A firm that rents out powder X-ray diffractometers needs a sample changer that works overnight inside the closed instrument. Its units move from laboratory to laboratory, run by strangers, so a technician must be able to hang one in place and repair it with hand keys. Operators load samples away from the instrument, in batches, and the changer must know which batch is where.

Fine powder gets everywhere. Opening the door must cut all motor power, and a power cut must neither drop a sample nor trap one for good.

The maker is a small precision machine shop. It cannot pay for injection moulds or casting tools, and one fitter builds each unit.

| Need | Target or limit |
|---|---|
| Yearly volume | 120, each with storage for one batch; more is ordered per hire |
| Capacity, fully equipped | at least 90 samples and 4 reference standards |
| Loaded batch | one hand, at most 4 kg |
| Holder (fixed by the stage) | 51.5 mm across, 6 mm high; up to 0.2 kg with sample, 0.12 kg on average |
| Exchange of one sample | at most 45 s |
| Room, with all motion | 600 x 450 mm, 620 mm high |
| Mass with storage for one batch, without samples | at most 7.5 kg |
| Instrument's mounting pad | upright, at 35° to the room's long side; three M6 in a row, 20 mm apart; 6 mm pin hole 14.5 mm above the middle one |
| Instrument's stage | up to 40 mm across, about 310 mm from the middle M6 in plan, its top 415 mm lower |
| Supply | 24 V DC, 80 W, M12 A-coded, 8 poles |
| Life | 100,000 exchanges |
| Price | 14,000 euros |

## Design

**Where ninety-four holders can go**

A flat tray is the simplest store, but 94 discs of 51.5 mm on a square grid cover 94 x 0.0515² = 0.25 m². The room's floor is 0.27 m², and the stage and the arm need some of that. So I stack.

The stack's pitch follows from how a holder is picked. A powered gripper needs leads and jaws, and may let go in a power cut. A passive fork does neither. Mine has a 3 mm floor and a 3 mm rim. With a 6 mm holder and 1.2 mm free above and below the fork, the pitch is 14.4 mm. Fifteen shelves fit the height and make a magazine of 15 x 0.2 + 0.4 = 3.4 kg at worst, fit for one hand.

Six magazines hold 90 and leave no place for standards. Seven hold 105. They hang round a turning hub with the holders' centres 64.25 mm from its axis, so neighbouring holders stand 2 x 64.25 x sin 25.7° = 55.8 mm apart, 4.3 mm clear. Eight at that radius would be 49 mm apart and collide.

Each magazine hangs by two studs in keyholes. Spring balls press the upper studs down. A tag in its cap is read over the pick station, so the changer knows each batch.

**Reaching in past the neighbours**

The hub only turns, so a lift and a swivel arm do the rest. A straight arm from the swivel to the pick station would pass 62 mm from the hub's axis, through the next magazine's holders, which sweep a 90 mm radius. I bend the arm into a hook round the hub. Its inner edge lies at 104 - 11 = 93 mm.

The holder's centre is 179 mm from the swivel. The fork's gap is 43 mm wide and follows that arc, so a 40 mm stage passes with 1.5 mm on each side. The fork is acetal, milled, with a 1.5 mm upright wall and a 1.5 mm cone above it that centres a holder as it is lifted. A groove under the holder drops over 1 mm lips on the shelf. The fork raises it 2.7 mm, which leaves 1.7 mm over the lip and 1.7 mm under the next shelf.

**Three drives, no brakes**

Lift: carriage, arm and holder come to about 1.65 kg, or 16 N. A belt would be faster, but would drop them in a power cut unless I added a brake. A Tr8 x 2 screw has a lead angle of 5.2°, under the roughly 8° friction angle that I expect of its polymer nut, so it should hold by itself. A NEMA 11 stepper at 0.94 A gives 0.085 N m. With the drag of the nut's preload I count on 29 % efficiency, so that is 2π x 0.085 x 0.29 / 0.002 = 77 N at stall, and on 60 N at 40 mm/s. The 236 mm stroke covers fourteen pitches, 202 mm, with room for homing. With the arm at the stage, some 0.45 kg, all counted at the holder, hangs 230 mm from the 12 mm rail: 1.0 N m, or 31 N as a pair over the block's 32 mm steel body.

Swivel: a quarter kilo of arm and a full holder, both counted at 179 mm, make 0.014 kg m². Reaching 90°/s in 0.15 s takes 0.15 N m. The 22 mm gear motor gives 0.6 N m. One degree of backlash would be 3.1 mm at the holder, twice the cone, so its gearhead is a strain wave type. A current limit of 1 N m keeps the steady push of a jammed fork to 1 / 0.179 = 5.6 N. Two 6800 bearings, 15 mm between centres, carry the arm.

Hub: I allow 170 N for seven full magazines. 105 holders at 0.12 kg and seven magazines at 0.4 kg make 15.4 kg, or 151 N. Turning 17 kg at 64 mm up to 45°/s in 0.2 s takes 0.27 N m, against 1.1 N m available. The worst uneven loading, three neighbours full of the heaviest holders, tips the spindle with 2.25 x 33 N x 0.064 m = 4.8 N m. Over the 12 mm between its two 6806 bearings that is 400 N each, light for their size: about 2.9 kN static.

Price decides two things here. I buy the hub's 50:1 strain wave reducer as a bare component set and turn its seat myself. The hub's stepper has no encoder: an index mark homes it, and each magazine's tag confirms the station.

**One beam, one post**

One milled beam carries the hub's bearings, the lift and the controller board, so the fork and shelves share a reference. The beam hangs from a 22 mm stainless post, 105 mm from the hub's axis. A full hub adds 170 N x 0.105 m = 17.8 N m. Over 180 mm of free post that tilts the beam by 17,800 x 180 / (193,000 x 11,500) = 1.4 mrad. At the stage, 220 mm lower, the fork moves by 0.0014 x (90 + 220) = 0.43 mm. In aluminium it would be 1.2 mm, too much of the cone. With the bracket's give I expect about 0.8 mm in all, still to be measured.

**What 120 a year allows**

Without moulds or casting tools, the structure is milled and turned from 6061 and anodised. The post, spindle and bracket are stainless 303, the swivel shaft is 420, and the thin covers of arm and carriage bracket are cut from stainless sheet. The lift's column is sawn from 6063 extrusion, and its rail seat is milled. The flat lead's spool and cassette in the swivel are sintered nylon, since their undercuts would be slow to mill. Bearings are preloaded by sleeves ground 0.1 mm short at the hub and 0.06 mm at the swivel, so the fitter only tightens a locknut. A small headed pin stands under the lower collar.

**Leads that move, power that stops**

A sleeved loom, 10.5 mm thick and 345 mm long, arches from beam to carriage. Its arch is drawn 62 mm wide, so it bends at a radius of about 30 mm, tighter than the 3.5 diameters I want. The arch must grow to 74 mm, or the sleeve shrink to 8.5 mm; a test must then show whether it lasts. The optical holder sensor at the arm's end has a flat lead that winds like a clock spring round the swivel.

Logic and motors have separate 24 V feeds, and the motors' feed runs through the instrument's door circuit. A 330 µF capacitor should keep the lift's count alive for 49 ms after a cut. Stopping and storing take 29 ms. The swivel can then leave a shelf at a known height before anything else moves. An O-ring seals the swivel, a narrow gap the hub, and wipers the rail block.

**Building and mending it**

The fitter starts with the hub's bearings, spindle, reducer and motor in the beam, then hangs the collars and tube below. Controller board, sensors and post follow, then the complete lift, carriage and swivel. The loom's end, beam cover, box and mounting bracket come last. The lift's home sensor ends short of the controller board, so the board lifts out past it once the cover is off.

**Check**

- Volume, 120: not shown until machining and fitting hours are added up; no piece needs a mould or casting tool, though the lift column's section needs an extrusion die.
- Capacity: met, 7 x 15 = 105 for 94.
- Batch: met, 3.4 kg at worst against 4 kg.
- Holder: met for size, in the fork's 52 mm seat, and for 0.2 kg, which the lift's and swivel's sums include; the average load, 151 N, stays within the 170 N allowed.
- Exchange: two transfers, each with two full lift strokes of 5.9 s and a 2.2 s swing, and half a turn of the hub in 4 s take 32 s before ramps and short moves. To be timed.
- Room: met, 493 x 382 mm swept and 547 mm high with magazines hung, within 600 x 450 and 620 mm.
- Mass: not shown yet; I estimate about 6 kg with one magazine, against 7.5 kg; to be summed by piece and weighed.
- Pad: met, at 35°, with the M6 20 mm apart and the pin 14.5 mm above the middle one; one outer hole is a slot.
- Stage: met; at 170° of swing the holder is 311 mm from the middle screw, and the stage's top lies 142 mm down the lift's 236 mm stroke. The expected give leaves 1.5 - 0.8 = 0.7 mm beside it.
- Supply: lift and hub together draw at most 1.41 x (0.94 + 0.67) = 2.3 A, plus 0.5 A for logic: 67 W of 80 W. Met while the swivel waits its turn; the M12 plug is A-coded with 8 poles.
- Door and power cut: the door is met, as its circuit carries the motors' only feed; for a power cut, the stored count and the screw's hold without power are to be tested. If the screw slips, the lift needs a brake.
- Hand keys: met for hanging, by three M6, and for motors, boards and arm, which are held by screws; the bearings' locknuts need slotted keys.
- Powder: to be tested; the lead screw stands in a channel that is open on one side, so its nut needs wipers, not in the model yet.
- Life: to be tested, above all the polymer nut and the loom. In mid-stroke the loom leans on the swivel's cable and may chafe it; the cable must be tied clear.
- Price: not costed; parts, die and hours have to be set against 14,000 euros. The bare reducer set, the hub without encoder, the passive fork and the absence of moulds serve it.

The slim post stays open: a holder may stand up to about 0.8 mm off its taught place as the hub fills. The cone recovers it, but does not centre it on the stage. I must ask the buyer how much is allowed; if less, the post must be thicker.

design.py (build123d, millimetres) builds the pieces and their assembly, and ends with product, the parts list, where each made piece names the folder of its shop programs. Its other words: bodies: what moves as one, the first standing still; joins: how the copies of a body hold; joints: a tree, each at 0 in the pose drawn; stops: copies that meet at the end of a range; couples: gears, screws, belts and cables; cables: drawn only; order: each copy with the way it comes from, and how far; show: about six seconds of the product at work; stands: false if it is held, hung or bolted down; mounted: what a wall, door or bench holds; beside: lies by the product; part_of: the larger machine; carries: the load of its use; yearly: how many are made in a year; spec: the ratings, loads, sizes and flows of such a product; drives: what moves each axis; tools: tool points with their payload; unit: two parts of one bought reducer or screw. Part 1 of 4:

FILE: design.py
"""Sample changer for a powder X-ray diffractometer: a lift, a swivel arm and a hub for seven magazines."""

import math
from collections import namedtuple

from build123d import *


# ---------------------------------------------------------------- axes
HUB_X, HUB_Y = 90, 0
LIFT_X, LIFT_Y = -29.5, -24  # the lead screw
SWIVEL_X, SWIVEL_Y = -81, 25
POST_X, POST_Y = -1, 52
STROKE, SWING = 236, 200
STATIONS = 7
STATION_STEP = 360 / STATIONS
PICK_ANGLE = 87  # where the fork meets a magazine, about the hub
FIT = 0.04  # what a spigot is under its bore
PILOT_FIT = 0.01  # the same for the pilots that centre the strain wave set, which are finished to the gauge
LEAD_IN = 0.5
SPACER_PLAY = 0.1
DOWEL_FIT = 0.02  # reamed under for a press, over for a slip fit

# ---------------------------------------------------------------- holder and magazine
HOLDER_D, HOLDER_H = 51.5, 6
HOLDER_WELL = (42, 1), (39, 3.5)  # diameter and depth of its two steps
HOLDER_GROOVE, GROOVE_SLOPE = (11, 16.7, 1.2), 0.9  # radii and depth; takes the shelf's lips down its sloped flanks
HOLDER_REACH = 35.5  # from the back of the spine to a holder's centre
SHELVES, SHELF_PITCH, SHELF_T, TOP_SHELF_Z = 15, 14.4, 4, 226.3
COMB_W, COMB_BACK, SHELF_ROOT, SHELF_TIP, ROOT_R = 29, 2, 7.5, 42.5, 3
LIP_H, LIP_L, NOTCH_W, NOTCH_L = 1, 1.5, 21, 5
SPINE_T, SPINE_W, SPINE_TOP = 8, 22, 270.5
CRADLE_X, CRADLE_W = 10.5, 18  # two ribs on the spine: a holder pushed against both lies over the lips
FOOT_H, FOOT_R, FOOT_REACH, FOOT_BACK_W, FOOT_HEEL = 19.5, 24.5, 30, 26, 1
FOOT_RELIEF, FOOT_RELIEF_X = 3.2, 15  # gives the fork the same room under the lowest holder as under the others
FOOT_GRIP_ANGLE, FOOT_GRIP_D, FOOT_GRIP_W = 100, 100, 2.5
FOOT_GRIPS = (2.5, 1), (5, 3), (7.5, 4), (10, 3), (12.5, 1)  # height and depth of each band of the oval finger scoop
MAG_CAP_Z, MAG_CAP_H, MAG_CAP_W, MAG_CAP_L = 258, 11.5, 27.5, 44
GRIP_FROM, GRIP_TO, GRIP_H, GRIP_R = 11, 39, 4.5, 4.2
TAG_D, TAG_T, TAG_X, GLUE_GAP = 12, 2, 29, 0.1
TOP_PLATE_Z, TAB_W, TAB_H, TAB_NECK, TAB_R = 241.5, 17, 10, 4.5, 1.3
TAB_SINK, TAB_POCKET_R = 2, 3.5  # the tab lies sunk, so that the top holder rises past its screws
INSERT_D, INSERT_L = 4, 6  # heat-set M3 inserts in the cap
THIN_SHEET, THICK_SHEET = 0.91, 1.21
STUD_Z, STUD_SPACING = 266, 119
STUD_HEAD_D, STUD_HEAD_H, STUD_NECK_D, STUD_NECK_H, STUD_THREAD, STUD_L = 7, 2.1, 4.8, 2, 4, 7
COMB_SCREW_X, COMB_SCREW_Z, COMB_SCREW_PITCH = 4.75, 28.5, 38

# ---------------------------------------------------------------- hub
COLLAR_D, COLLAR_FLAT, FRONT_FLAT = 61, 28.75, -93  # the flats' distance from the axis, and the angle of the front one
UPPER_COLLAR_Z, UPPER_COLLAR_H, LOWER_COLLAR_Z, LOWER_COLLAR_H = 310, 27.5, 192.5, 28.5
COLLAR_EDGE, COLLAR_BORE, TUBE_SEAT = 2, 18, 3
KEYHOLE_Z, KEYHOLE_DROP, KEYHOLE_D, KEYHOLE_W = 321, 8.5, 8, 5  # a seated stud, and the mouth above it
KEYHOLE_LIP, KEYHOLE_DEPTH, KEYHOLE_ROOM = 2, 4.5, 7.6
KEYHOLE_RAMP, KEYHOLE_RUN = 1, 3.5  # the lip's back draws a stud in as it drops
PLUNGER_D, PLUNGER_L, PLUNGER_BALL, PLUNGER_RISE = 4, 9, 2.5, 3.5  # the ball bears on the upper edge of a seated stud's head
TUBE_D, TUBE_BORE, CROSS_HOLE_Z, CROSS_HOLE_ANGLE = 35, 20, 275, -58
PIN_D, PIN_L, PIN_OUT, PIN_HEAD_D, PIN_HEAD_H, PIN_X, PIN_Y = 3, 17, 9, 5.5, 2, -10.5, -19
HUB_BEARING = 30, 42, 7  # 6806
HUB_LIP_D, HUB_LIP_H, HUB_SPACER_H, HUB_PRELOAD = 39, 2.5, 5, 0.1
HUB_NUT = 30, 37.5, 33.5, 4.5  # thread, outside, face, height
FLANGE_GAP, SPINDLE_PILOT_H, SPINDLE_TOP, SPINDLE_BORE = 0.5, 4, 26.5, 22
INDEX_MARK_ANGLE, INDEX_R, INDEX_ANGLE, INDEX_D, INDEX_ROOM = -123, 27.6, 20, 4, 6.4
INDEX_WELL = 5  # widens the mark under the sensor
SPLINE_Z, SPLINE_D, SPLINE_H, SPLINE_PCD, SPLINE_PITCH_D = 32.5, 30, 4, 25.5, 20.32  # strain wave set size 8
CUP_L, CUP_BOSS_D, CUP_BOSS_H, CUP_BORE, CUP_PCD, WAVE_HUB_D, WAVE_HUB_H = 15, 12.5, 1.7, 5, 9, 8.3, 3.1
OLDHAM_D, OLDHAM_T, OLDHAM_KEY, OLDHAM_FLOAT, WAVE_STEM_D = 12, 1.6, 2, 0.2, 5  # the wave generator floats on its hub
SEAT_FLANGE_D, SEAT_FLANGE_H, SEAT_FLOOR, SEAT_RIM_H = 57, 5, 5, 6
MOTOR_PLATE_Z, MOTOR_PLATE_D, MOTOR_PLATE_T = 39, 39, 3
HUB_CAP_D, HUB_CAP_H, HUB_CAP_WALL, HUB_LEAD_Z = 48, 34, 2, 403
NEMA_SIDE, NEMA_PITCH, NEMA_PILOT, NEMA_PILOT_H, NEMA_SHAFT_D = 28, 23, 22, 2, 5  # NEMA 11 flange
NEMA_BELL, NEMA_STACK = 7, 15  # front bell and laminations of the 32 mm motor
HUB_MOTOR_L, HUB_SHAFT_D, HUB_SHAFT_L = 32, 3, 9.5  # its shaft's end is ground to the wave generator's bore

# ---------------------------------------------------------------- beam, post and bracket
BEAM_Z, BEAM_H, HOUSING_D = 343, 43, 61
BEAM_LEFT, BEAM_RIGHT, BEAM_FRONT, BEAM_BACK = -14, 125, -12, 90
BEAM_FLOOR, TRENCH_DEPTH, BEAM_COVER_T, LEDGE, POCKET_R = 5, 22, 4, 5, 6.5
BOARD_ROOM = 16, 53, -4.5, 82.5  # left, right, front, back
PLUG_ROOM = -3, 53, -4.5, 33
TRENCH = 30, 117, 41, 63
POST_D, POST_TOP, POST_SPIGOT_D, POST_SPIGOT_H, POST_FLAT = 22, 602, 13, 6, 2
BRACKET_H, BRACKET_L, BRACKET_T, BRACKET_ANGLE, BRACKET_R = 36, 96, 12, 35, 6
BRACKET_LEG, BRACKET_LEG_T, BRACKET_BEND_X = 16, 15, 4
KNEE_RELIEF = 1.5  # ends the post's flat 0.6 short of the round in the bracket's knee
HOST_SLOT, HOST_SEAT = 6, 6  # the outer screw's hole is a slot; depth of the heads' seats
HOST_X, HOST_PITCH, HOST_Z = 59, 40, 13.5  # three M6 in a row join the diffractometer
HOST_PIN_Z = 28  # a 6 mm pin in the bracket's back locates it
READER_L, READER_H, READER_WALL, WINDOW_T, READER_X, READER_Y = 88, 13, 2.5, 1.5, 80, 58
READER_FRONT, READER_BACK, READER_TAIL = -14, 28, 29  # from the line of its screws
READER_MODULE, FERRITE_T = (56, 32, 5), 0.3  # a ferrite sheet on the antenna's back screens it from the beam
READER_LEAD = -8, -3
BOARD_T, BOARD_LIFT, BOARD_INSET = 1.6, 3, 3.5
CONTROLLER_W, CONTROLLER_L, CONTROLLER_X, CONTROLLER_Y = 35, 74, 34.5, 42.5
CONTROLLER_SOCKETS = {"loom": (-1.5, -32.5), "magazine": (11, -26), "lift motor": (14, -16.3), "lift home": (-3, -25), "encoder": (0.5, -18), "host": (-14, -6.5),
                      "index": (14, -6), "hub motor": (14, 9.5), "reader": (14, 24.5)}  # from the board's middle
CONTROLLER_BRIDGES = {"lift": (-1.5, -9.5), "hub": (-1.5, 4)}  # their outputs face the motors' sockets
GAP_PAD = 16, 26, 3.5  # squeezed under the board, it leads the bridges' heat into the beam's floor
PLUG_H = 6.5  # a mated plug above its board
LOOM_X, LOOM_Y = 29, -45.5  # both legs of the loom stand in one plane, in front of the lift motor and its plugs
LOOM_D, LOOM_CROWN_Z, LOOM_ARCH_H = 10.5, 569, 33  # the crown's height gives the loom its slack at the foot of the stroke
LOOM_GLAND_H, SMALL_GLAND_H, SLEEVE_LAP = 17, 16, 2  # the sleeve is shrunk onto the core at each gland's mouth, so that no bare length kinks
LOOM_BLOCK_LEFT, LOOM_BLOCK_RIGHT, LOOM_BLOCK_FRONT, LOOM_BLOCK_H = 16, 57.5, -57, 41
LOOM_WAY_W, LOOM_WAY_H, LOOM_WAY_L, LOOM_WAY_Z, LOOM_PORT_D = 18, 13.5, 41, 372.75, 14.5  # the port in the beam passes the loom's plug
ENCODER_GLAND, VENT = (35, 24), (20, 24)
BUSHES = (3.5, 2), (HUB_X, 50), (110, 50)  # leads of lift motor, hub motor and index sensor
BUSH_D, BUSH_BORE, BUSH_L, LEAD_WAY_D = 11, 4.2, 4, 11.5  # a lead's plug passes the hole, and the slit grommet goes round the lead
SHAFT_BUSH_BORE, BUSH_HEAD = 2.5, 1.5
SHAFT_WAY_D, SHAFT_MOUTH_D, SHAFT_BORE_L = 5.2, 7.5, 20  # the swivel shaft's way for the lead, and its reamed bore for the gearhead
HOST_BUSH_X, HOST_BUSH_Z, HOST_BUSH_D = 7, 356, 12  # the host cable is a fixed lead; its plug for the board passes this hole
HOME_SENSOR_D, HOME_SENSOR_L, HOME_SENSOR_PITCH = 5, 38, 0.5
LIFT_SENSOR_L = 25  # it ends short of the board, so that the board and all its plugs come out past it
LIFT_SENSOR_Y, LIFT_SENSOR_Z, MAGAZINE_SENSOR = 21, 367, (21, 0.5)
LIFT_FLAG_D, LIFT_FLAG_L = 7, 10  # the home sensor sees it in the top 3 mm of the stroke only

# ---------------------------------------------------------------- lift
PROFILE_Z, PROFILE_L = 102, 311
PROFILE_LEFT, PROFILE_RIGHT, PROFILE_FRONT, PROFILE_BACK = -11, 13, -12, 16  # from the lead screw
CHANNEL_W, CHANNEL_FLOOR, RAIL_SHOULDER, WITNESS_LINES = 18, 8, 1, (-4, 10)
RAIL_Z, RAIL_L, RAIL_W, RAIL_H, RAIL_PITCH, RAIL_HOLES, RAIL_SEAT = 258, 300, 12, 8, 25, 12, 3.5
BLOCK_Z, BLOCK_H, BLOCK_W, BLOCK_L, BLOCK_STEEL, BLOCK_PITCH = 385, 13, 27, 45.4, 32.4, 20
SCREW_D, SCREW_LEAD, JOURNAL_D, SCREW_FOOT, SCREW_TOP = 8, 2, 5, 106.5, 425  # Tr8 x 2
NUT_Z, NUT_H, NUT_D, NUT_TAB_W = 356, 24, 14, 10
LIFT_BEARING = 5, 13, 4  # 695
FOOT_BEARING, FOOT_SLIP = (5, 11, 5), 0.01  # 685: the screw's foot floats in it; the buffer stands on the rim round it and keeps its outer ring down
LIFT_NUT, NUT_WAY_D = (5, 9, 7.2, 3), 9.6
SCREW_END_D, SCREW_THREAD_Z, SCREW_THREAD_L = 4, 397, 6  # the end lies under the M5 x 0.5 thread's core, so the locknut passes it
MOTOR_BLOCK_H, MOTOR_BLOCK_TAIL, MOTOR_FLANGE_T, CORNER_ROOM, CORNER_R, COUPLING_ROOM = 23, 23, 5.5, 6, 5, 16
PILOT_ROOM = NEMA_PILOT + 0.3  # the motor is lined up on its beam coupling before its screws are tightened
COUPLING_Z, COUPLING_D, COUPLING_L = 418, 14, 15
RETAINER_T, BUFFER_D, BUFFER_H, BUFFER_SEAT = 4, 14, 8, 2
BUFFER_BORE = BUFFER_D - 0.4
END_CAP_T, END_CAP_BOSS, FOOT_BEARING_Z = 2.5, 12, 5
LIFT_MOTOR_L, LIFT_SHAFT_L, ENCODER_PLUG_Z, MOTOR_PLUG_Z = 40, 10.5, 466.5, 448.5
RIB_Z, RIB_KNEE, RIB_T, RIB_TIP, RIB_W = 134, 310, 14, 4.5, 21
CLIP_BLOCK_Z, CLIP_BLOCK_T, CLIP_BLOCK_W, CLIP_BLOCK_LIP, CLIP_BLOCK_LAP = 101, 5, 24, 2, 6.5
LAP_HOLE_D, LAP_HOLE_X, LAP_HOLE_Z, LAP_HOLE_PITCH = 1.6, -4.8, 3.5, 13
CLIP_Z, CLIP_T, CLIP_H, CLIP_SCREW_Y, CLIP_REACH, HOST_CABLE_D = (108, 129), 10, 5.5, -22, 8, 6
CLIP_FOOT = 7  # the screw's head lies sunk, outside the circle that the holders sweep
CLIP_SQUEEZE = 0.3  # a clip's bore under the cable, once its screw has closed it
RIB_CLIP_X, RIB_CLIP_Z = 0, (310, 321)  # two more clips on the rib's front take the cable's pull, and hold it plumb and 4.7 outside that circle

# ---------------------------------------------------------------- carriage and box
CARRIAGE_Z, CARRIAGE_H = 330, 80
CARRIAGE_FRONT, CARRIAGE_LEFT, CARRIAGE_RIGHT, CARRIAGE_PLATE_T = -52, -55.5, 5, 13
CLIP_WAY_X, CLIP_WAY_DEPTH = -14.5, 7  # carriage and bracket pass the rib's clips here
CARRIAGE_CORNER = 3.5
SADDLE_T, SADDLE_LEFT, SADDLE_RIGHT, SADDLE_STEP = 10, -64, -15.5, -10
CARRIAGE_GLAND, SENSOR_WAY_X, SENSOR_WAY_D, CABLE_WAY_Z = (-24.5, LOOM_Y), -50, 7, 383
BOX_X, BOX_W, BOX_H, BOX_D, LID_T = -26.5, 73, 65, 24, 4
BOX_WALL, BOX_ROOF, BOX_FLOOR, BOX_CORNER = 2.5, 5, 4, 3.3
BOX_GLAND_X, BOX_GLAND_Y, BOX_WINDOW = -30, -64, (-54, -19, 377, 389)
SWIVEL_BOARD_W, SWIVEL_BOARD_H, SWIVEL_BOARD_Z = 56, 38, 356
SWIVEL_SOCKETS = {"home": (-16.5, 15.5), "motor": (-3.5, 8.5), "loom": (12, 15.5), "amplifier": (9, -15.5)}
APRON_LEFT, APRON_RIGHT, APRON_FRONT, APRON_H = -72.5, 7.5, -77, 25.5
APRON_HORN, APRON_STEP = (-64, 2.5), (-5, 4.5)  # where each begins, and its height
APRON_COVER_LEFT, AMPLIFIER_ROOM, AMPLIFIER, AMPLIFIER_WAY = -67.5, (54, 13.5, 19), (36, 11, 9), (-18, -66)
APRON_SLOT = 2, 311, 3.5, 8.5  # x, z, width, length

# ---------------------------------------------------------------- swivel and arm
SWIVEL_Z, SWIVEL_D, SWIVEL_BODY_H, SWIVEL_SPIGOT_D, SWIVEL_SPIGOT_H = 317.5, 32, 34.5, 29, 17.5
SWIVEL_BEARING = 10, 19, 5  # 6800
SWIVEL_LIP_D, SWIVEL_LIP_H, SWIVEL_SPACER_H, SWIVEL_ROOM_D, SWIVEL_ROOM_Z, SWIVEL_PRELOAD = 16.5, 5, 10, 24, 28.5, 0.06
DRAG_RING_D, DRAG_CORD, DRAG_Z, DRAG_GROOVE_W = 14, 1.5, 2.4, 2  # keeps powder out of the bearings
SWIVEL_NUT = 10, 14, 12.4, 3.5
RING_GROOVE_D, RING_GROOVE_W, RING_T, RING_WALL = 20, 1.1, 1, 1.9  # a spiral ring in a DIN 472 groove: it has no lugs to foul the locknut
LUG_L, LUG_W, HOME_SENSOR = 57, 20, (30.5, 5.5)
ARM_FLAG_R, ARM_FLAG_ANGLE, ARM_FLAG_W = 31, -21, 16  # the home sensor sees it for as long as the fork is among the magazines
STOP_R, STOP_GROOVE_W, STOP_H, STOP_W, STOP_ARC = 13.3, 3, 4, 2.6, 30  # a ridge on the arm in a groove of the housing
SHAFT_FLANGE_D, SHAFT_FLANGE_T, SHAFT_NECK_D, SHAFT_TOP, SLIT_Z, SLIT_W = 22, 5, 8, 45, 30, 2
CLAMP_D, CLAMP_H, CLAMP_SLIT, CLAMP_SCREW_Y, CLAMP_SEAT = 18, 9, 1.6, 6.5, 3  # the collar that closes the slit neck on the gearhead's shaft
GEAR_PLATE_D, GEAR_PLATE_T, LEAD_NOTCH = 26, 6, (3.6, 4)
GEARHEAD_D, GEARHEAD_L, GEARHEAD_BOSS, GEARHEAD_PCD, GEAR_SHAFT_D, GEAR_SHAFT_L = 22, 20, 12, 18, 5, 16  # strain wave gearhead size 5
SWIVEL_MOTOR_L, SWIVEL_ENCODER_L = 32, 11
SOCKET, SOCKET_WALL, SOCKET_Y = (13.9, 4.5, 6), 0.5, 3  # JST PH, 6 poles, on the encoder
COUPLER, COUPLER_Y = (8, 5, 4), -4.5  # joins the holder sensor's flat lead to the grey cable
FLAT_LEAD_T, FLAT_LEAD_Z = 0.2, 32.5  # it lies like a clock spring between a spool on the neck and a cassette in the housing
PRINT_FIT, PRINT_GAP, PRINT_WALL = 0.2, 0.5, 1  # where printed pieces are pushed on, and where they run
SPOOL_D, SPOOL_LID_D, SPOOL_FIN_H, COIL_H = 12, 19.4, 2, 3.8
PAD, PAD_T, SPOOL_PAD_AT, CASSETTE_PAD_R, CASSETTE_PAD_ANGLE = 3, 0.8, (2, 5.2), 10.2, -50  # a rubber pad, wedged behind a lip and glued to it, pinches each end of the coil
GUARD_FROM, GUARD_TO, RISER_R, RISER_W = 170, 282, 11.5, 2.8  # the cassette's tall wall and the lead's way behind it, where the clamp screw never comes
SWIVEL_TUBE_L, SWIVEL_CAP_T, SWIVEL_CAP_PILOT = 113.5, 2, 3  # the gland's thread lines the cap's whole hole
SEAM_Z, SEAM_W, SEAM_DEPTH = 58, 0.5, 0.3  # the line round the tube
FLUTE_X, FLUTE_W, FLUTE_DEPTH = (-4.5, -0.5), 2.4, 1.2  # the narrow slots on housing and tube
ARM_Z, ARM_H, ARM_ROOT_H, ARM_ROOT_L, ARM_W = 308, 16, 9, 48, 22
ARM_CURVE_R, ARM_END_ANGLE = 104, 68.5  # the hook about the hub
ARM_CHANNEL_W, ARM_CHANNEL_H, ARM_POCKET = 4, 7, (56, 126, 13, 12)
FORK_T, FORK_R, FORK_SEAT_R, FORK_TINE = 3, 28.5, 26, 10
FORK_WALL, FORK_SLOPE = 1.5, 1.5  # the upright wall that keeps a holder, and the cone above it that centres one
STAGE_D, STAGE_CLEAR = 40, 1.5  # the largest stage that the fork passes, and the room on each side of it
TANG_W, TANG_L = 35, 49
EYE_L, EYE_W, EYE_H, EYE_Z, EYE_LENS_Z = 12, 8, 6, 1, 2.3  # the holder sensor

# ---------------------------------------------------------------- worked out
UP, DOWN, LEFT, RIGHT, FRONT, BACK = (0, 0, 1), (0, 0, -1), (-1, 0, 0), (1, 0, 0), (0, -1, 0), (0, 1, 0)
BELOW, ABOVE = (Align.CENTER, Align.CENTER, Align.MAX), (Align.CENTER, Align.CENTER, Align.MIN)


def polar(r, angle):
    return r * math.cos(math.radians(angle)), r * math.sin(math.radians(angle))


def spot(x, y, z, way=UP):
    """A place whose z points out of the work."""
    return Plane(origin=(x, y, z), z_dir=way).location


def ring(frame, d, z, angles, way=UP):
    return [frame * spot(*polar(d / 2, a), z, way) for a in angles]


def evenly(count, first=0):
    return [first + k * 360 / count for k in range(count)]


BEAM_TOP = BEAM_Z + BEAM_H
PROFILE_TOP = PROFILE_Z + PROFILE_L
PITCH_R = COLLAR_FLAT + HOLDER_REACH
UPPER_BEARING_Z = HUB_LIP_H + HUB_BEARING[2] + HUB_SPACER_H
HUB_STACK = UPPER_BEARING_Z + HUB_BEARING[2]
SPINDLE_FLANGE_Z = UPPER_COLLAR_Z + UPPER_COLLAR_H - BEAM_Z
CUP_Z = SPLINE_Z - CUP_L
TUBE_Z = LOWER_COLLAR_Z + LOWER_COLLAR_H - TUBE_SEAT
TUBE_L = UPPER_COLLAR_Z + TUBE_SEAT - TUBE_Z
HUB_CAP_BORE = HUB_CAP_D - 2 * HUB_CAP_WALL
FLAT_ANGLES = evenly(STATIONS, FRONT_FLAT)
BETWEEN_FLATS = [FRONT_FLAT + k * STATION_STEP for k in (1.5, 3.5, 5.5)]  # uneven, so that collars and tube go together one way only
LIFT_FACE = LIFT_X + PROFILE_RIGHT
RIB_FRONT = BEAM_FRONT - RIB_W
RAIL_Y = LIFT_Y + PROFILE_BACK
SADDLE_Y = RAIL_Y + BLOCK_H
WEB_X = LIFT_X - BLOCK_W / 2
SCREW_BEARING_Z = PROFILE_TOP - MOTOR_BLOCK_TAIL
SWIVEL_STACK = SWIVEL_LIP_H + 2 * SWIVEL_BEARING[2] + SWIVEL_SPACER_H
GEARHEAD_Z = SWIVEL_BODY_H + SWIVEL_SPIGOT_H
CLAMP_Z = SHAFT_TOP - CLAMP_H
COIL_FLOOR, COIL_ROOF = FLAT_LEAD_Z - COIL_H / 2, FLAT_LEAD_Z + COIL_H / 2
SWIVEL_TOP = SWIVEL_BODY_H + SWIVEL_TUBE_L
SHAFT_FLANGE_Z = ARM_Z + ARM_ROOT_H - SHAFT_FLANGE_T - SWIVEL_Z
ARM_STRAIGHT = math.sqrt((HUB_X - SWIVEL_X) ** 2 + (HUB_Y - SWIVEL_Y) ** 2 - ARM_CURVE_R**2)
ARM_ANGLE = math.degrees(math.atan2(HUB_Y - SWIVEL_Y, HUB_X - SWIVEL_X) + math.atan2(ARM_CURVE_R, ARM_STRAIGHT))
PICK = Vector(HUB_X, HUB_Y) + Vector(*polar(PITCH_R, PICK_ANGLE))
REACH = (PICK - Vector(SWIVEL_X, SWIVEL_Y)).length
FORK_SKEW = math.degrees(math.atan2(PICK.Y - SWIVEL_Y, PICK.X - SWIVEL_X)) + 90 - PICK_ANGLE  # between a shelf and the fork's way out of it
ARM_END = Vector(HUB_X, HUB_Y) + Vector(*polar(ARM_CURVE_R, ARM_END_ANGLE))
EYE_ANGLE = math.degrees(math.atan2(PICK.Y - ARM_END.Y, PICK.X - ARM_END.X))
APRON_Z = CARRIAGE_Z - APRON_H
AMPLIFIER_X = (APRON_COVER_LEFT + APRON_STEP[0]) / 2
FORK_RIM = FORK_WALL + FORK_SLOPE
FORK_Z = ARM_Z - THICK_SHEET - FORK_T
GEARMOTOR_L = GEARHEAD_L + SWIVEL_MOTOR_L + SWIVEL_ENCODER_L
LOOM_BLOCK_TOP = BEAM_Z + LOOM_BLOCK_H
LOOM_FIXED_Z, LOOM_MOVING_Z = LOOM_BLOCK_TOP + LOOM_GLAND_H, CARRIAGE_Z + CARRIAGE_H + SMALL_GLAND_H
LOOM_ARCH_Z = LOOM_CROWN_Z - LOOM_ARCH_H

BEAM_AT = Pos(0, 0, BEAM_Z)
BEAM_COVER_AT = Pos(0, 0, BEAM_TOP - BEAM_COVER_T)
LOOM_BLOCK_AT = Pos(0, BEAM_FRONT, BEAM_Z)
LOOM_GLAND_AT = Pos(LOOM_X, LOOM_Y, LOOM_BLOCK_TOP)
POST_AT = Pos(POST_X, POST_Y, BEAM_TOP)
BRACKET_AT = Pos(BRACKET_BEND_X, POST_Y - POST_FLAT - BRACKET_LEG_T, POST_TOP - BRACKET_H) * Rot(0, 0, BRACKET_ANGLE)
READER_AT = Pos(READER_X, READER_Y, BEAM_Z - READER_H)
CONTROLLER_AT = Pos(CONTROLLER_X, CONTROLLER_Y, BEAM_Z + BEAM_FLOOR + BOARD_LIFT)
GAP_PAD_AT = CONTROLLER_AT * Pos((Vector(CONTROLLER_BRIDGES["lift"]) + Vector(CONTROLLER_BRIDGES["hub"])) / 2) * Pos(0, 0, -BOARD_LIFT)
HUB_AT = Pos(HUB_X, HUB_Y, BEAM_Z)
SEAT_AT = HUB_AT * Pos(0, 0, HUB_STACK)
MOTOR_PLATE_AT = HUB_AT * Pos(0, 0, MOTOR_PLATE_Z)
HUB_MOTOR_AT = MOTOR_PLATE_AT * Pos(0, 0, MOTOR_PLATE_T)
HUB_CAP_AT = Pos(HUB_X, HUB_Y, BEAM_TOP)
CUP_WASHER_AT = HUB_AT * Pos(0, 0, CUP_Z + CUP_BOSS_H)
UPPER_COLLAR_AT = Pos(HUB_X, HUB_Y, UPPER_COLLAR_Z) * Rot(0, 0, FRONT_FLAT)
LOWER_COLLAR_AT = Pos(HUB_X, HUB_Y, LOWER_COLLAR_Z) * Rot(0, 0, FRONT_FLAT)
TUBE_AT = Pos(HUB_X, HUB_Y, TUBE_Z) * Rot(0, 0, CROSS_HOLE_ANGLE)
PIN_AT = Pos(HUB_X + PIN_X, HUB_Y + PIN_Y, LOWER_COLLAR_Z - PIN_OUT)
INDEX_AT = HUB_AT * Pos(*polar(INDEX_R, INDEX_ANGLE))
LIFT_AT = Pos(LIFT_X, LIFT_Y, 0)
PROFILE_AT = LIFT_AT * Pos(0, 0, PROFILE_Z)
MOTOR_BLOCK_AT = LIFT_AT * Pos(0, 0, PROFILE_TOP)
LIFT_MOTOR_AT = MOTOR_BLOCK_AT * Pos(0, 0, MOTOR_BLOCK_H)
RETAINER_AT = LIFT_AT * Pos(0, 0, SCREW_BEARING_Z - RETAINER_T)
RIB_AT = Pos(LIFT_FACE, BEAM_FRONT, RIB_Z)
CLIP_BLOCK_AT = Pos(LIFT_FACE, LIFT_Y + PROFILE_FRONT, CLIP_BLOCK_Z)
CARRIAGE_AT = Pos(0, 0, CARRIAGE_Z)
BOX_AT = Pos(BOX_X, CARRIAGE_FRONT, CARRIAGE_Z + BOX_H / 2) * Rot(90, 0, 0)
LID_AT = BOX_AT * Pos(0, 0, BOX_D)
SWIVEL_BOARD_AT = Pos(BOX_X, CARRIAGE_FRONT - BOX_FLOOR - BOARD_LIFT, SWIVEL_BOARD_Z) * Rot(90, 0, 0)
APRON_AT = Pos(0, CARRIAGE_FRONT, APRON_Z)
APRON_COVER_AT = Pos(AMPLIFIER_X, APRON_FRONT, APRON_Z + APRON_H / 2) * Rot(90, 0, 0)
AMPLIFIER_AT = APRON_COVER_AT * Pos(-5, 0, -AMPLIFIER_ROOM[2])
SWIVEL_AT = Pos(SWIVEL_X, SWIVEL_Y, SWIVEL_Z)
GEAR_PLATE_AT = SWIVEL_AT * Pos(0, 0, GEARHEAD_Z - GEAR_PLATE_T)
GEARHEAD_AT = SWIVEL_AT * Pos(0, 0, GEARHEAD_Z)
CLAMP_AT = SWIVEL_AT * Pos(0, 0, CLAMP_Z) * Rot(0, 0, 180)
PAD_PLACES = [Rot(0, 0, CASSETTE_PAD_ANGLE - 90) * Pos(0, CASSETTE_PAD_R, FLAT_LEAD_Z), Pos(*SPOOL_PAD_AT, FLAT_LEAD_Z)]  # from the swivel
SWIVEL_PLUG_AT = GEARHEAD_AT * Pos(0, SOCKET_Y, GEARMOTOR_L + SOCKET[2])
COUPLER_AT = GEARHEAD_AT * Pos(0, COUPLER_Y, GEARMOTOR_L)
SWIVEL_TUBE_AT = SWIVEL_AT * Pos(0, 0, SWIVEL_BODY_H)
SWIVEL_CAP_AT = SWIVEL_AT * Pos(0, 0, SWIVEL_TOP)
ARM_AT = Pos(SWIVEL_X, SWIVEL_Y, ARM_Z) * Rot(0, 0, ARM_ANGLE)
ARM_COVER_AT = ARM_AT * Pos(0, 0, -THICK_SHEET)
FORK_AT = Pos(PICK.X, PICK.Y, FORK_Z) * Rot(0, 0, PICK_ANGLE)
EYE_AT = Pos(ARM_END.X, ARM_END.Y, ARM_Z + EYE_Z) * Rot(0, 0, EYE_ANGLE)
MAGAZINE_AT = Pos(219.5, 8, 0) * Rot(0, 0, 200)
SPINE_AT = MAGAZINE_AT * Pos(0, 0, FOOT_H)
MAG_CAP_AT = MAGAZINE_AT * Pos(0, 0, MAG_CAP_Z)
TOP_PLATE_AT = MAGAZINE_AT * Pos(SPINE_T - TAB_SINK, 0, TOP_PLATE_Z)
HOLDER_AT = Pos(171, -110, 0)

# ---------------------------------------------------------------- screws and dowels: a screw's seat is where its head bears, a dowel's is its middle
CAP, SUNK, BUTTON, PAN, GRUB, DOWEL = "ISO4762", "ISO10642", "ISO7380", "ISO7045", "ISO4026", "ISO2338"
Thread = namedtuple("Thread", "pitch core clear head counterbore key")
METRIC = {
    1.6: Thread(0.35, 1.25, 1.8, 3, 3.5, 1.5),
    2: Thread(0.4, 1.6, 2.4, 3.8, 4.3, 1.5),
    2.5: Thread(0.45, 2.05, 2.9, 4.5, 4.9, 2),
    3: Thread(0.5, 2.5, 3.4, 5.5, 6.1, 2.5),
    4: Thread(0.7, 3.3, 4.5, 7, 7.6, 3),
    5: Thread(0.8, 4.2, 5.5, 8.5, 9.2, 4),
    6: Thread(1, 5, 6.6, 10, 11, 5),
    8: Thread(1.25, 6.8, 9, 13, 14, 6),
}
Fixing = namedtuple("Fixing", "standard d length seats")
SQUARE = [(1, 1), (-1, 1), (-1, -1), (1, -1)]

# Screws, studs, plungers and locknuts are set with medium threadlocker; those of the ABS cap and the reader go in dry, as it would craze them
HOST_SCREWS = Fixing(CAP, 6, 16, [BRACKET_AT * spot(HOST_X + s * HOST_PITCH / 2, HOST_SEAT, HOST_Z, FRONT) for s in (-1, 0, 1)])
HOST_PIN = Fixing(DOWEL, 6, 12, [BRACKET_AT * spot(HOST_X, BRACKET_T, HOST_PIN_Z, BACK)])
BRACKET_SCREWS = Fixing(CAP, 5, 20, [spot(POST_X - 1, POST_Y - POST_FLAT - 8.5, POST_TOP - z, FRONT) for z in (7, BRACKET_H - 7)])
BRACKET_DOWELS = Fixing(DOWEL, 4, 12, [spot(POST_X - 7, POST_Y - POST_FLAT, POST_TOP - z, BACK) for z in (4, BRACKET_H - 4)])  # carry the loaded hub's moment
POST_SCREW = Fixing(CAP, 8, 35, [spot(POST_X, POST_Y, BEAM_Z + 17, DOWN)])
POST_DOWEL = Fixing(DOWEL, 2.5, 8, [spot(POST_X, POST_Y + 8.9, BEAM_TOP)])
BEAM_COVER_SCREWS = Fixing(BUTTON, 2.5, 10, [spot(x, y, BEAM_TOP) for x, y in (
    (42, BOARD_ROOM[2] - LEDGE / 2), (PLUG_ROOM[0] - LEDGE / 2, 24), (BOARD_ROOM[0] - LEDGE / 2, 74), (BOARD_ROOM[1] + LEDGE / 2, 74),
    (BOARD_ROOM[1] + LEDGE / 2, 28), (100, TRENCH[3] + LEDGE / 2), (100, TRENCH[2] - LEDGE / 2))])
LOOM_BLOCK_SCREWS = Fixing(CAP, 3, 30, [spot(x, BEAM_FRONT - 24, 361.5, FRONT) for x in (27.5, 39.5)])
CONTROLLER_SCREWS = Fixing(CAP, 2.5, 8, [CONTROLLER_AT * spot(a * (CONTROLLER_W / 2 - BOARD_INSET), b * (CONTROLLER_L / 2 - BOARD_INSET), BOARD_T) for a, b in SQUARE])
READER_SCREWS = Fixing(BUTTON, 3, 20, [READER_AT * spot(s * (READER_L / 2 - 5.5), 0, -WINDOW_T, DOWN) for s in (-1, 1)])
INDEX_GRUB = Fixing(GRUB, 3, 4, [INDEX_AT * spot(INDEX_D / 2 + 4, 0, 25, RIGHT)])
SEAT_SCREWS = Fixing(CAP, 2.5, 8, ring(HUB_AT, 50, BEAM_H - 2.7, evenly(4, INDEX_ANGLE + 45)))
SPLINE_SCREWS = Fixing(CAP, 2, 8, ring(HUB_AT, SPLINE_PCD, SPLINE_Z + SPLINE_H, evenly(6)))
CUP_SCREWS = Fixing(CAP, 2, 6, ring(CUP_WASHER_AT, CUP_PCD, THIN_SHEET, evenly(6)))
CUP_PILOT = Fixing(DOWEL, CUP_BORE, 8, [HUB_AT * spot(0, 0, CUP_Z - 2)])
WAVE_GRUB = Fixing(GRUB, 2, 3, [HUB_AT * spot(HUB_SHAFT_D / 2 - 0.3 + 3, 0, SPLINE_Z + SPLINE_H + WAVE_HUB_H / 2, RIGHT)])
HUB_MOTOR_SCREWS = Fixing(SUNK, 2.5, 6, [MOTOR_PLATE_AT * spot(a * NEMA_PITCH / 2, b * NEMA_PITCH / 2, 0, DOWN) for a, b in SQUARE])
MOTOR_PLATE_SCREWS = Fixing(CAP, 2, 8, ring(HUB_MOTOR_AT, 34, 0, evenly(4, 15)))
HUB_CAP_SCREWS = Fixing(SUNK, 2, 5, [HUB_CAP_AT * spot(*polar(HUB_CAP_D / 2, a), SEAT_RIM_H / 2, (*polar(1, a), 0)) for a in (-90, 45, 135)])
COLLAR_PCD = 45
COLLAR_SCREWS = Fixing(CAP, 5, 30, ring(Pos(HUB_X, HUB_Y), COLLAR_PCD, UPPER_COLLAR_Z + 2, BETWEEN_FLATS, DOWN))
TUBE_PCD = (TUBE_D + TUBE_BORE) / 2
TUBE_TOP_SCREWS = Fixing(CAP, 4, 30, ring(Pos(HUB_X, HUB_Y), TUBE_PCD, TUBE_Z + TUBE_L + 20, BETWEEN_FLATS))
TUBE_FOOT_SCREWS = Fixing(CAP, 4, 30, ring(Pos(HUB_X, HUB_Y), TUBE_PCD, TUBE_Z - 20, BETWEEN_FLATS, DOWN))
TUBE_DOWELS = Fixing(DOWEL, 3, 8, [seat for z, way in ((TUBE_Z + TUBE_L, UP), (TUBE_Z, DOWN)) for seat in ring(Pos(HUB_X, HUB_Y), TUBE_PCD, z, [FRONT_FLAT], way)])  # line the keyholes up
BLANKING_SCREW = Fixing(SUNK, 3, 6, [TUBE_AT * spot(TUBE_D / 2 - 0.4, 0, CROSS_HOLE_Z - TUBE_Z, RIGHT)])  # closes the tube's cross hole
SPINDLE_DOWEL = Fixing(DOWEL, 4, 8, ring(HUB_AT, COLLAR_PCD, SPINDLE_FLANGE_Z + 0.5, [FRONT_FLAT + 2.5 * STATION_STEP], DOWN))  # ties the stations to the index mark
RAIL_SCREWS = Fixing(CAP, 3, 10, [spot(LIFT_X, RAIL_Y + RAIL_SEAT, RAIL_Z + (k - (RAIL_HOLES - 1) / 2) * RAIL_PITCH, BACK) for k in range(RAIL_HOLES)])
PROFILE_SCREWS = Fixing(SUNK, 4, 12, [LIFT_AT * spot(CHANNEL_FLOOR, 0, z, LEFT) for z in (200, 265, 330, BEAM_Z + BEAM_H / 2)])
RIB_SCREWS = Fixing(CAP, 5, 25, [spot(LIFT_FACE + RIB_T / 2, BEAM_FRONT - 15, z, FRONT) for z in (BEAM_Z + 7, BEAM_TOP - 7)])
RIB_DOWELS = Fixing(DOWEL, 4, 12, [spot(LIFT_FACE + RIB_T / 2, BEAM_FRONT, z, FRONT) for z in (BEAM_Z + 15, BEAM_TOP - 15)])
MOTOR_BLOCK_SCREWS = Fixing(SUNK, 3, 10, [MOTOR_BLOCK_AT * spot(PROFILE_RIGHT, s * 6.5, -5, RIGHT) for s in (-1, 1)])
LIFT_MOTOR_SCREWS = Fixing(CAP, 2.5, 8, [LIFT_MOTOR_AT * spot(a * NEMA_PITCH / 2, b * NEMA_PITCH / 2, -MOTOR_FLANGE_T, DOWN) for a, b in SQUARE])
COUPLING_GRUBS = Fixing(GRUB, 3, 5, [LIFT_AT * spot(0.5 - d / 2 - 5, 0, COUPLING_Z + z, LEFT) for d, z in ((SCREW_END_D, 3), (NEMA_SHAFT_D, COUPLING_L - 3))])
RETAINER_SCREWS = Fixing(CAP, 2, 8, [RETAINER_AT * spot(s * 5.9, s * 6.8, 0, DOWN) for s in (-1, 1)])
END_CAP_SCREWS = Fixing(CAP, 2.5, 8, [PROFILE_AT * spot(x, (CHANNEL_W / 2 + PROFILE_BACK) / 2, -END_CAP_T, DOWN) for x in (-7.5, 7)])
CLIP_SCREWS = Fixing(CAP, 3, 16, [spot(LIFT_FACE + CLIP_BLOCK_T + CLIP_FOOT, CLIP_SCREW_Y, z, RIGHT) for z in CLIP_Z])
RIB_CLIP_SCREWS = Fixing(CAP, 3, 16, [spot(RIB_CLIP_X - CLIP_REACH, RIB_FRONT - CLIP_FOOT, z, FRONT) for z in RIB_CLIP_Z])
BLOCK_SCREWS = Fixing(CAP, 3, 10, [spot(LIFT_X + a * BLOCK_PITCH / 2, SADDLE_Y + 7, BLOCK_Z + b * BLOCK_PITCH / 2, BACK) for a, b in SQUARE])
NUT_SCREWS = Fixing(CAP, 3, 12, [spot(WEB_X - 6, LIFT_Y, NUT_Z + z, LEFT) for z in (6, NUT_H - 6)])
LUG_SCREWS = Fixing(CAP, 4, 25, [SWIVEL_AT * spot(22.5, 15 - LUG_W / 2, z, BACK) for z in (17, 29.5)])
LUG_DOWELS = Fixing(DOWEL, 3, 10, [SWIVEL_AT * spot(x, -LUG_W / 2, z, BACK) for x, z in ((30, 16.5), (53, 30.5))])  # set the swivel parallel to the lift
FLAG_SCREW = Fixing(CAP, 3, 16, [spot(SADDLE_RIGHT - LIFT_FLAG_D / 2, SADDLE_Y + SADDLE_T + LIFT_FLAG_L, LIFT_SENSOR_Z, BACK)])
BOX_SCREWS = Fixing(SUNK, 3, 10, [spot(x, CARRIAGE_FRONT - BOX_FLOOR, z, FRONT) for x in (BOX_X - 15, BOX_X + 15) for z in (SWIVEL_BOARD_Z - 10, SWIVEL_BOARD_Z + 10)])
LID_SCREWS = Fixing(CAP, 2.5, 8, [LID_AT * spot(a * (BOX_W / 2 - BOX_CORNER), b * (BOX_H / 2 - BOX_CORNER), 1.5) for a, b in SQUARE])
SWIVEL_BOARD_SCREWS = Fixing(CAP, 2.5, 8, [SWIVEL_BOARD_AT * spot(a * (SWIVEL_BOARD_W / 2 - BOARD_INSET), b * (SWIVEL_BOARD_H / 2 - BOARD_INSET), BOARD_T) for a, b in SQUARE])
APRON_SCREWS = Fixing(CAP, 4, 25, [spot(x, CARRIAGE_FRONT + CARRIAGE_PLATE_T / 2, CARRIAGE_Z - 17, DOWN) for x in (-50, -20)])
APRON_COVER_SCREWS = Fixing(PAN, 2, 5, [APRON_COVER_AT * spot(1 + a * 16, b * 10, THIN_SHEET) for a, b in SQUARE])
AMPLIFIER_SCREWS = Fixing(CAP, 2.5, 14, [AMPLIFIER_AT * spot(s * 11, 0, AMPLIFIER[2]) for s in (-1, 1)])
GEARHEAD_SCREWS = Fixing(SUNK, 2, 10, ring(GEAR_PLATE_AT, GEARHEAD_PCD, 0, evenly(4, 45), DOWN))
CLAMP_SCREW = Fixing(CAP, 3, 8, [CLAMP_AT * spot(-CLAMP_SEAT, CLAMP_SCREW_Y, CLAMP_H / 2, LEFT)])
SWIVEL_TUBE_SCREWS = Fixing(SUNK, 2, 6, [GEAR_PLATE_AT * spot(*polar(SWIVEL_D / 2, a), GEAR_PLATE_T / 2, (*polar(1, a), 0)) for a in (0, 90)])
SWIVEL_CAP_SCREWS = Fixing(CAP, 1.6, 5, ring(SWIVEL_CAP_AT, (SWIVEL_D + GEAR_PLATE_D) / 2, SWIVEL_CAP_T - 0.8, evenly(4, 30)))
ARM_SCREWS = Fixing(CAP, 2.5, 10, ring(ARM_COVER_AT, 16.4, 0, evenly(4, 45), DOWN))
ARM_COVER_SCREWS = Fixing(PAN, 2, 5, [ARM_COVER_AT * spot(x, s * y, 0, DOWN) for x, y in ((22, 7), (92, 8.5), (ARM_STRAIGHT - 5, 7)) for s in (-1, 1)])
TANG_MIDDLE = ARM_CURVE_R - PITCH_R - 0.5
FORK_SCREWS = Fixing(BUTTON, 3, 12, [FORK_AT * spot(TANG_MIDDLE + s * 6, s * 8, 0, DOWN) for s in (-1, 1)])
FORK_DOWELS = Fixing(DOWEL, 3, 10, [FORK_AT * spot(TANG_MIDDLE + s * 6, -s * 8, 5) for s in (-1, 1)])
EYE_SCREW = Fixing(SUNK, 2, 10, [EYE_AT * spot(-1, 0, 0, DOWN)])
COMB_SCREWS = Fixing(SUNK, 2, 8, [MAGAZINE_AT * spot(COMB_SCREW_X, s * COMB_W / 2, COMB_SCREW_Z + k * COMB_SCREW_PITCH, (0, s, 0)) for s in (1, -1) for k in range(6)])
FOOT_SCREWS = Fixing(CAP, 3, 16, [MAGAZINE_AT * spot(x, 0, FOOT_H - 11.5, DOWN) for x in (SPINE_T / 2, FOOT_REACH)])

FOOT_GRUB = Fixing(GRUB, 3, 12, [MAGAZINE_AT * spot(FOOT_REACH, FOOT_SCREWS.d / 2 + 12, FOOT_H + 2.5, BACK)])  # locks the front foot screw
MAG_CAP_SCREWS = Fixing(SUNK, 3, 14, [MAGAZINE_AT * spot(0, s * 6.8, STUD_Z - 0.5, LEFT) for s in (-1, 1)])
INSERT_SEATS = [seat * Pos(0, 0, -SPINE_T) for seat in MAG_CAP_SCREWS.seats]
TOP_PLATE_SCREWS = Fixing(BUTTON, 2.5, 6, [TOP_PLATE_AT * spot(THICK_SHEET, s * 4.5, -6.5, RIGHT) for s in (-1, 1)])
STUD_SEATS = [MAGAZINE_AT * spot(0, 0, STUD_Z - k * STUD_SPACING, LEFT) for k in (0, 1)]
PLUNGER_SEATS = [Pos(HUB_X, HUB_Y) * spot(*polar(COLLAR_FLAT - KEYHOLE_DEPTH, a), KEYHOLE_Z + PLUNGER_RISE, (*polar(1, a), 0)) for a in FLAT_ANGLES]
HOST_BUSH_AT = spot(HOST_BUSH_X, BEAM_FRONT, HOST_BUSH_Z, FRONT)
LIFT_SENSOR_AT = spot(BEAM_LEFT - 0.5, LIFT_SENSOR_Y, LIFT_SENSOR_Z, LEFT)
SWIVEL_SENSOR_AT = SWIVEL_AT * spot(*HOME_SENSOR, 0.2, DOWN)
SMALL_GLAND_SEATS = [spot(*ENCODER_GLAND, BEAM_TOP), spot(*CARRIAGE_GLAND, CARRIAGE_Z + CARRIAGE_H), spot(BOX_GLAND_X, BOX_GLAND_Y, CARRIAGE_Z + BOX_H), SWIVEL_CAP_AT * spot(0, 0, SWIVEL_CAP_T)]
BUSH_SEATS = [*(spot(x, y, BEAM_TOP) for x, y in BUSHES), spot(HUB_X, HUB_Y + HUB_CAP_D / 2, HUB_LEAD_Z, BACK),
              READER_AT * spot(*READER_LEAD, READER_H - READER_WALL, DOWN), spot(*AMPLIFIER_WAY, CARRIAGE_Z + BOX_WALL)]


# ---------------------------------------------------------------- features that many pieces share
def seen_from(frame, seats):
    return Locations(*[frame.inverse() * seat for seat in seats])


def bore(d, start, end):
    """A round hole from start to end below the current places."""
    with Locations((0, 0, -start)):
        Cylinder(d / 2, end - start, align=BELOW, mode=Mode.SUBTRACT)


def lead_in(d, size=LEAD_IN):
    """The chamfer at the mouth of a bore."""
    Cone(d / 2 - size, d / 2 + size, 2 * size, align=BELOW, mode=Mode.SUBTRACT)


def clear_holes(screws, frame, sunk=0):
    thread = METRIC[screws.d]
    with seen_from(frame, screws.seats):
        bore(thread.clear, -1, screws.length)
        if screws.standard == SUNK:
            Cone(screws.d / 2, 1.12 * screws.d, 0.62 * screws.d, align=BELOW, mode=Mode.SUBTRACT)
        if sunk:
            bore(thread.counterbore, -sunk, 0)


def tap_holes(screws, frame, through=0, only=slice(None)):
    """Blind, with the tap drill's run-out, or on through the wall."""
    thread = METRIC[screws.d]
    with seen_from(frame, screws.seats[only]):
        bore(screws.d, 0, screws.length + (through or 2 * thread.pitch))
        if not through:
            bore(thread.core, 0, screws.length + 4 * thread.pitch)


def dowel_holes(pins, frame, tight, through=0):
    reach = pins.length / 2 + (through or 0.5)
    with seen_from(frame, pins.seats):
        bore(pins.d + (-DOWEL_FIT if tight else DOWEL_FIT), -reach, reach)


def section(points):
    """Half of a turned piece, from (radius, height) points."""
    with BuildSketch(Plane.XZ) as half:
        Polygon(*points, align=None)
    return half.sketch


def corners(sketch, *points):
    return [sketch.vertices().sort_by_distance((*p, 0))[0] for p in points]


def panel(left, right, front, back, radius=0, mode=Mode.ADD):
    with Locations(((left + right) / 2, (front + back) / 2)):
        RectangleRounded(right - left, back - front, radius, mode=mode) if radius else Rectangle(right - left, back - front, mode=mode)


def block(left, right, front, back, bottom, top, mode=Mode.ADD):
    with Locations((left, front, bottom)):
        Box(right - left, back - front, top - bottom, align=(Align.MIN,) * 3, mode=mode)


def flutes(bottom, top):
    with BuildSketch(Plane.XZ.offset(SWIVEL_D / 2 - FLUTE_DEPTH)) as slots:
        with Locations(*[(x, (bottom + top) / 2) for x in FLUTE_X]):
            SlotOverall(top - bottom, FLUTE_W, rotation=90)
    return slots.sketch


# ---------------------------------------------------------------- bracket, post and beam
def make_mounting_bracket():
    leg, across = Vector(*polar(BRACKET_LEG, 180 - BRACKET_ANGLE)), Vector(*polar(BRACKET_LEG_T, 90 - BRACKET_ANGLE))
    knee = ((BRACKET_LEG_T - BRACKET_T * math.cos(math.radians(BRACKET_ANGLE))) / math.sin(math.radians(BRACKET_ANGLE)), BRACKET_T)
    with BuildPart() as bracket:
        with BuildSketch() as plan:
            Polygon((0, 0), (BRACKET_L, 0), (BRACKET_L, BRACKET_T), knee, leg + across, leg, align=None)
            fillet(corners(plan, (0, 0), knee), POCKET_R)
        extrude(amount=BRACKET_H)
        fillet(bracket.edges().filter_by(Axis.Y).group_by(Axis.X)[-1], BRACKET_R)
        for width, depth in ((METRIC[HOST_SCREWS.d].counterbore, HOST_SEAT), (METRIC[HOST_SCREWS.d].clear, BRACKET_T)):
            with BuildSketch(Plane.XZ):
                with Locations((HOST_X + (HOST_PITCH + HOST_SLOT) / 2, HOST_Z)):
                    SlotCenterToCenter(HOST_SLOT, width)
            extrude(amount=-depth, mode=Mode.SUBTRACT)
        clear_holes(HOST_SCREWS._replace(seats=HOST_SCREWS.seats[:2]), BRACKET_AT, sunk=HOST_SEAT)
        dowel_holes(HOST_PIN, BRACKET_AT, tight=True)
        clear_holes(BRACKET_SCREWS, BRACKET_AT, sunk=7)
        dowel_holes(BRACKET_DOWELS, BRACKET_AT, tight=True)
    return bracket.part


POST_H = POST_TOP - BEAM_TOP
POST_PROFILE = [(0, -POST_SPIGOT_H), ((POST_SPIGOT_D - FIT) / 2 - LEAD_IN, -POST_SPIGOT_H), ((POST_SPIGOT_D - FIT) / 2, LEAD_IN - POST_SPIGOT_H), ((POST_SPIGOT_D - FIT) / 2, 0),
                (POST_D / 2, 0), (POST_D / 2, POST_H - LEAD_IN), (POST_D / 2 - LEAD_IN, POST_H), (0, POST_H)]


def make_post():
    with BuildPart() as post:
        revolve(section(POST_PROFILE), Axis.Z)
        block(-POST_D, POST_D, -POST_D, -POST_FLAT, POST_H - BRACKET_H, POST_H, Mode.SUBTRACT)  # the bracket's short leg bears here
        with seen_from(POST_AT, [BRACKET_AT]):
            block(-POST_D, POST_D, -POST_D, BRACKET_T + KNEE_RELIEF, 0, BRACKET_H, Mode.SUBTRACT)  # and its long leg passes here
        tap_holes(BRACKET_SCREWS, POST_AT, through=8)
        tap_holes(POST_SCREW, POST_AT)
        dowel_holes(POST_DOWEL, POST_AT, tight=False)
        dowel_holes(BRACKET_DOWELS, POST_AT, tight=False)
    return post.part


def beam_rooms(height, rooms, grow=0):
    """The rooms in the beam as one outline with the cutter's corners."""
    with BuildSketch(Plane.XY.offset(height)) as plan:
        for left, right, front, back in rooms:
            panel(left - grow, right + grow, front - grow, back + grow)
        fillet(plan.vertices(), POCKET_R)
    return plan.sketch


def make_hub_beam():
    r = HOUSING_D / 2
    with BuildPart() as beam:
        with BuildSketch() as plan:
            panel(BEAM_LEFT, HUB_X, BEAM_FRONT, BEAM_BACK)
            panel(HUB_X, BEAM_RIGHT, HUB_Y, BEAM_BACK)
            with Locations((HUB_X + r + POCKET_R, HUB_Y)):
                Circle(POCKET_R, mode=Mode.SUBTRACT)
            with Locations((HUB_X, HUB_Y)):
                Circle(r)
            fillet(corners(plan, (HUB_X - r, BEAM_FRONT), (BEAM_LEFT, BEAM_BACK), (BEAM_RIGHT, BEAM_BACK)), POCKET_R)
        extrude(amount=BEAM_H)
        extrude(beam_rooms(BEAM_FLOOR, [BOARD_ROOM, PLUG_ROOM]), BEAM_H, mode=Mode.SUBTRACT)
        extrude(beam_rooms(BEAM_H - TRENCH_DEPTH, [TRENCH]), BEAM_H, mode=Mode.SUBTRACT)
        extrude(beam_rooms(BEAM_H - BEAM_COVER_T, [BOARD_ROOM, PLUG_ROOM, TRENCH], LEDGE), BEAM_H, mode=Mode.SUBTRACT)
        with BuildSketch(Plane.XY.offset(BEAM_H)) as recess:  # for the reducer seat, with room round the index sensor
            with Locations((HUB_X, HUB_Y)):
                Circle(SEAT_FLANGE_D / 2 + 0.2)
                with Locations(polar(INDEX_R, INDEX_ANGLE)):
                    Circle(INDEX_ROOM / 2 + 0.1)
        extrude(amount=-SEAT_FLANGE_H - 0.2, mode=Mode.SUBTRACT)
        with Locations((HUB_X, HUB_Y, BEAM_H - SEAT_FLANGE_H - 0.2)):
            lead_in(HUB_BEARING[1])
        with Locations((HUB_X, HUB_Y, BEAM_H)):
            bore(HUB_BEARING[1], 0, BEAM_H - HUB_LIP_H)
            bore(HUB_LIP_D, 0, BEAM_H)
        with Locations((POST_X, POST_Y, BEAM_H)):
            bore(POST_SPIGOT_D, 0, POST_SPIGOT_H + 0.5)
            lead_in(POST_SPIGOT_D)
        with seen_from(BEAM_AT, [INDEX_AT]):
            bore(INDEX_D + 0.1, -BEAM_H, 0)
        with Locations((READER_X + READER_LEAD[0], READER_Y + READER_LEAD[1], 0)):
            bore(LEAD_WAY_D, -BEAM_H, 0)
        with Locations(spot(LOOM_X, BEAM_FRONT, LOOM_WAY_Z - BEAM_Z, FRONT)):
            bore(LOOM_PORT_D, 0, 10)
        with Locations((*MAGAZINE_SENSOR, 0)):
            bore(8, -BEAM_FLOOR, 0)  # M8 x 1
        with seen_from(BEAM_AT, [HOST_BUSH_AT]):
            bore(HOST_BUSH_D, 0, 15)
        with seen_from(BEAM_AT, [LIFT_SENSOR_AT]):
            bore(HOME_SENSOR_D, 0, 15)
        with seen_from(BEAM_AT, INDEX_GRUB.seats):
            bore(INDEX_GRUB.d, -5, INDEX_GRUB.length + INDEX_D / 2)
        clear_holes(POST_SCREW, BEAM_AT, sunk=20)
        for screws in (BEAM_COVER_SCREWS, SEAT_SCREWS, RIB_SCREWS, READER_SCREWS._replace(seats=READER_SCREWS.seats[1:])):
            tap_holes(screws, BEAM_AT)
        tap_holes(READER_SCREWS, BEAM_AT, through=2, only=slice(1))
        tap_holes(CONTROLLER_SCREWS, BEAM_AT, through=3)
        tap_holes(LOOM_BLOCK_SCREWS, BEAM_AT, through=3)
        dowel_holes(POST_DOWEL, BEAM_AT, tight=True)
        dowel_holes(RIB_DOWELS, BEAM_AT, tight=True)
    return beam.part


def make_beam_cover():
    with BuildPart() as cover:
        extrude(beam_rooms(0, [BOARD_ROOM, PLUG_ROOM, TRENCH], LEDGE - 0.2), BEAM_COVER_T)
        for d, places in ((8, [ENCODER_GLAND]), (5, [VENT]), (BUSH_D, BUSHES)):  # M8, M5 and plain
            with Locations(*places):
                bore(d, -BEAM_COVER_T, 0)
        clear_holes(BEAM_COVER_SCREWS, BEAM_COVER_AT)
    return cover.part


def make_loom_block():
    with BuildPart() as holder:
        block(LOOM_BLOCK_LEFT, LOOM_BLOCK_RIGHT, LOOM_BLOCK_FRONT - BEAM_FRONT, 0, 0, LOOM_BLOCK_H)
        with BuildSketch(Plane.XZ):  # the loom's core turns into the beam here
            with Locations((LOOM_X, LOOM_WAY_Z - BEAM_Z)):
                RectangleRounded(LOOM_WAY_W, LOOM_WAY_H, POCKET_R)
        extrude(amount=LOOM_WAY_L, mode=Mode.SUBTRACT)
        with seen_from(LOOM_BLOCK_AT, [LOOM_GLAND_AT]):
            bore(12, 0, LOOM_BLOCK_TOP - LOOM_WAY_Z)  # M12 x 1.5
        clear_holes(LOOM_BLOCK_SCREWS, LOOM_BLOCK_AT, sunk=25)
    return holder.part


def reader_outline():
    with BuildSketch() as plan:
        Polygon((-READER_L / 2, READER_FRONT), (READER_L / 2, READER_FRONT), (READER_L / 2, READER_BACK), (-READER_L / 2 - READER_TAIL, READER_BACK), align=None)
        fillet(plan.vertices(), 3)
    return plan.sketch


def make_reader_case():
    with BuildPart() as case:
        extrude(reader_outline(), READER_H)
        with BuildSketch():
            panel(11 - READER_L / 2, READER_L / 2 - 11, READER_FRONT + READER_WALL, READER_BACK - READER_WALL, 5)
        extrude(amount=READER_H - READER_WALL, mode=Mode.SUBTRACT)
        with Locations((*READER_LEAD, READER_H)):
            bore(BUSH_D, 0, READER_H)
        clear_holes(READER_SCREWS, READER_AT)
    return case.part


def make_reader_window():
    with BuildPart() as window:
        extrude(reader_outline(), WINDOW_T)
        clear_holes(READER_SCREWS, READER_AT * Pos(0, 0, -WINDOW_T))
    return window.part


def bare_board(width, length):
    with BuildPart() as board:
        with BuildSketch():
            RectangleRounded(width, length, BOARD_INSET)
            with GridLocations(width - 2 * BOARD_INSET, length - 2 * BOARD_INSET, 2, 2):
                Circle(2.7 / 2, mode=Mode.SUBTRACT)
        extrude(amount=BOARD_T)
    return board.part


def make_controller_board():
    return bare_board(CONTROLLER_W, CONTROLLER_L)


def make_swivel_board():
    return bare_board(SWIVEL_BOARD_W, SWIVEL_BOARD_H)
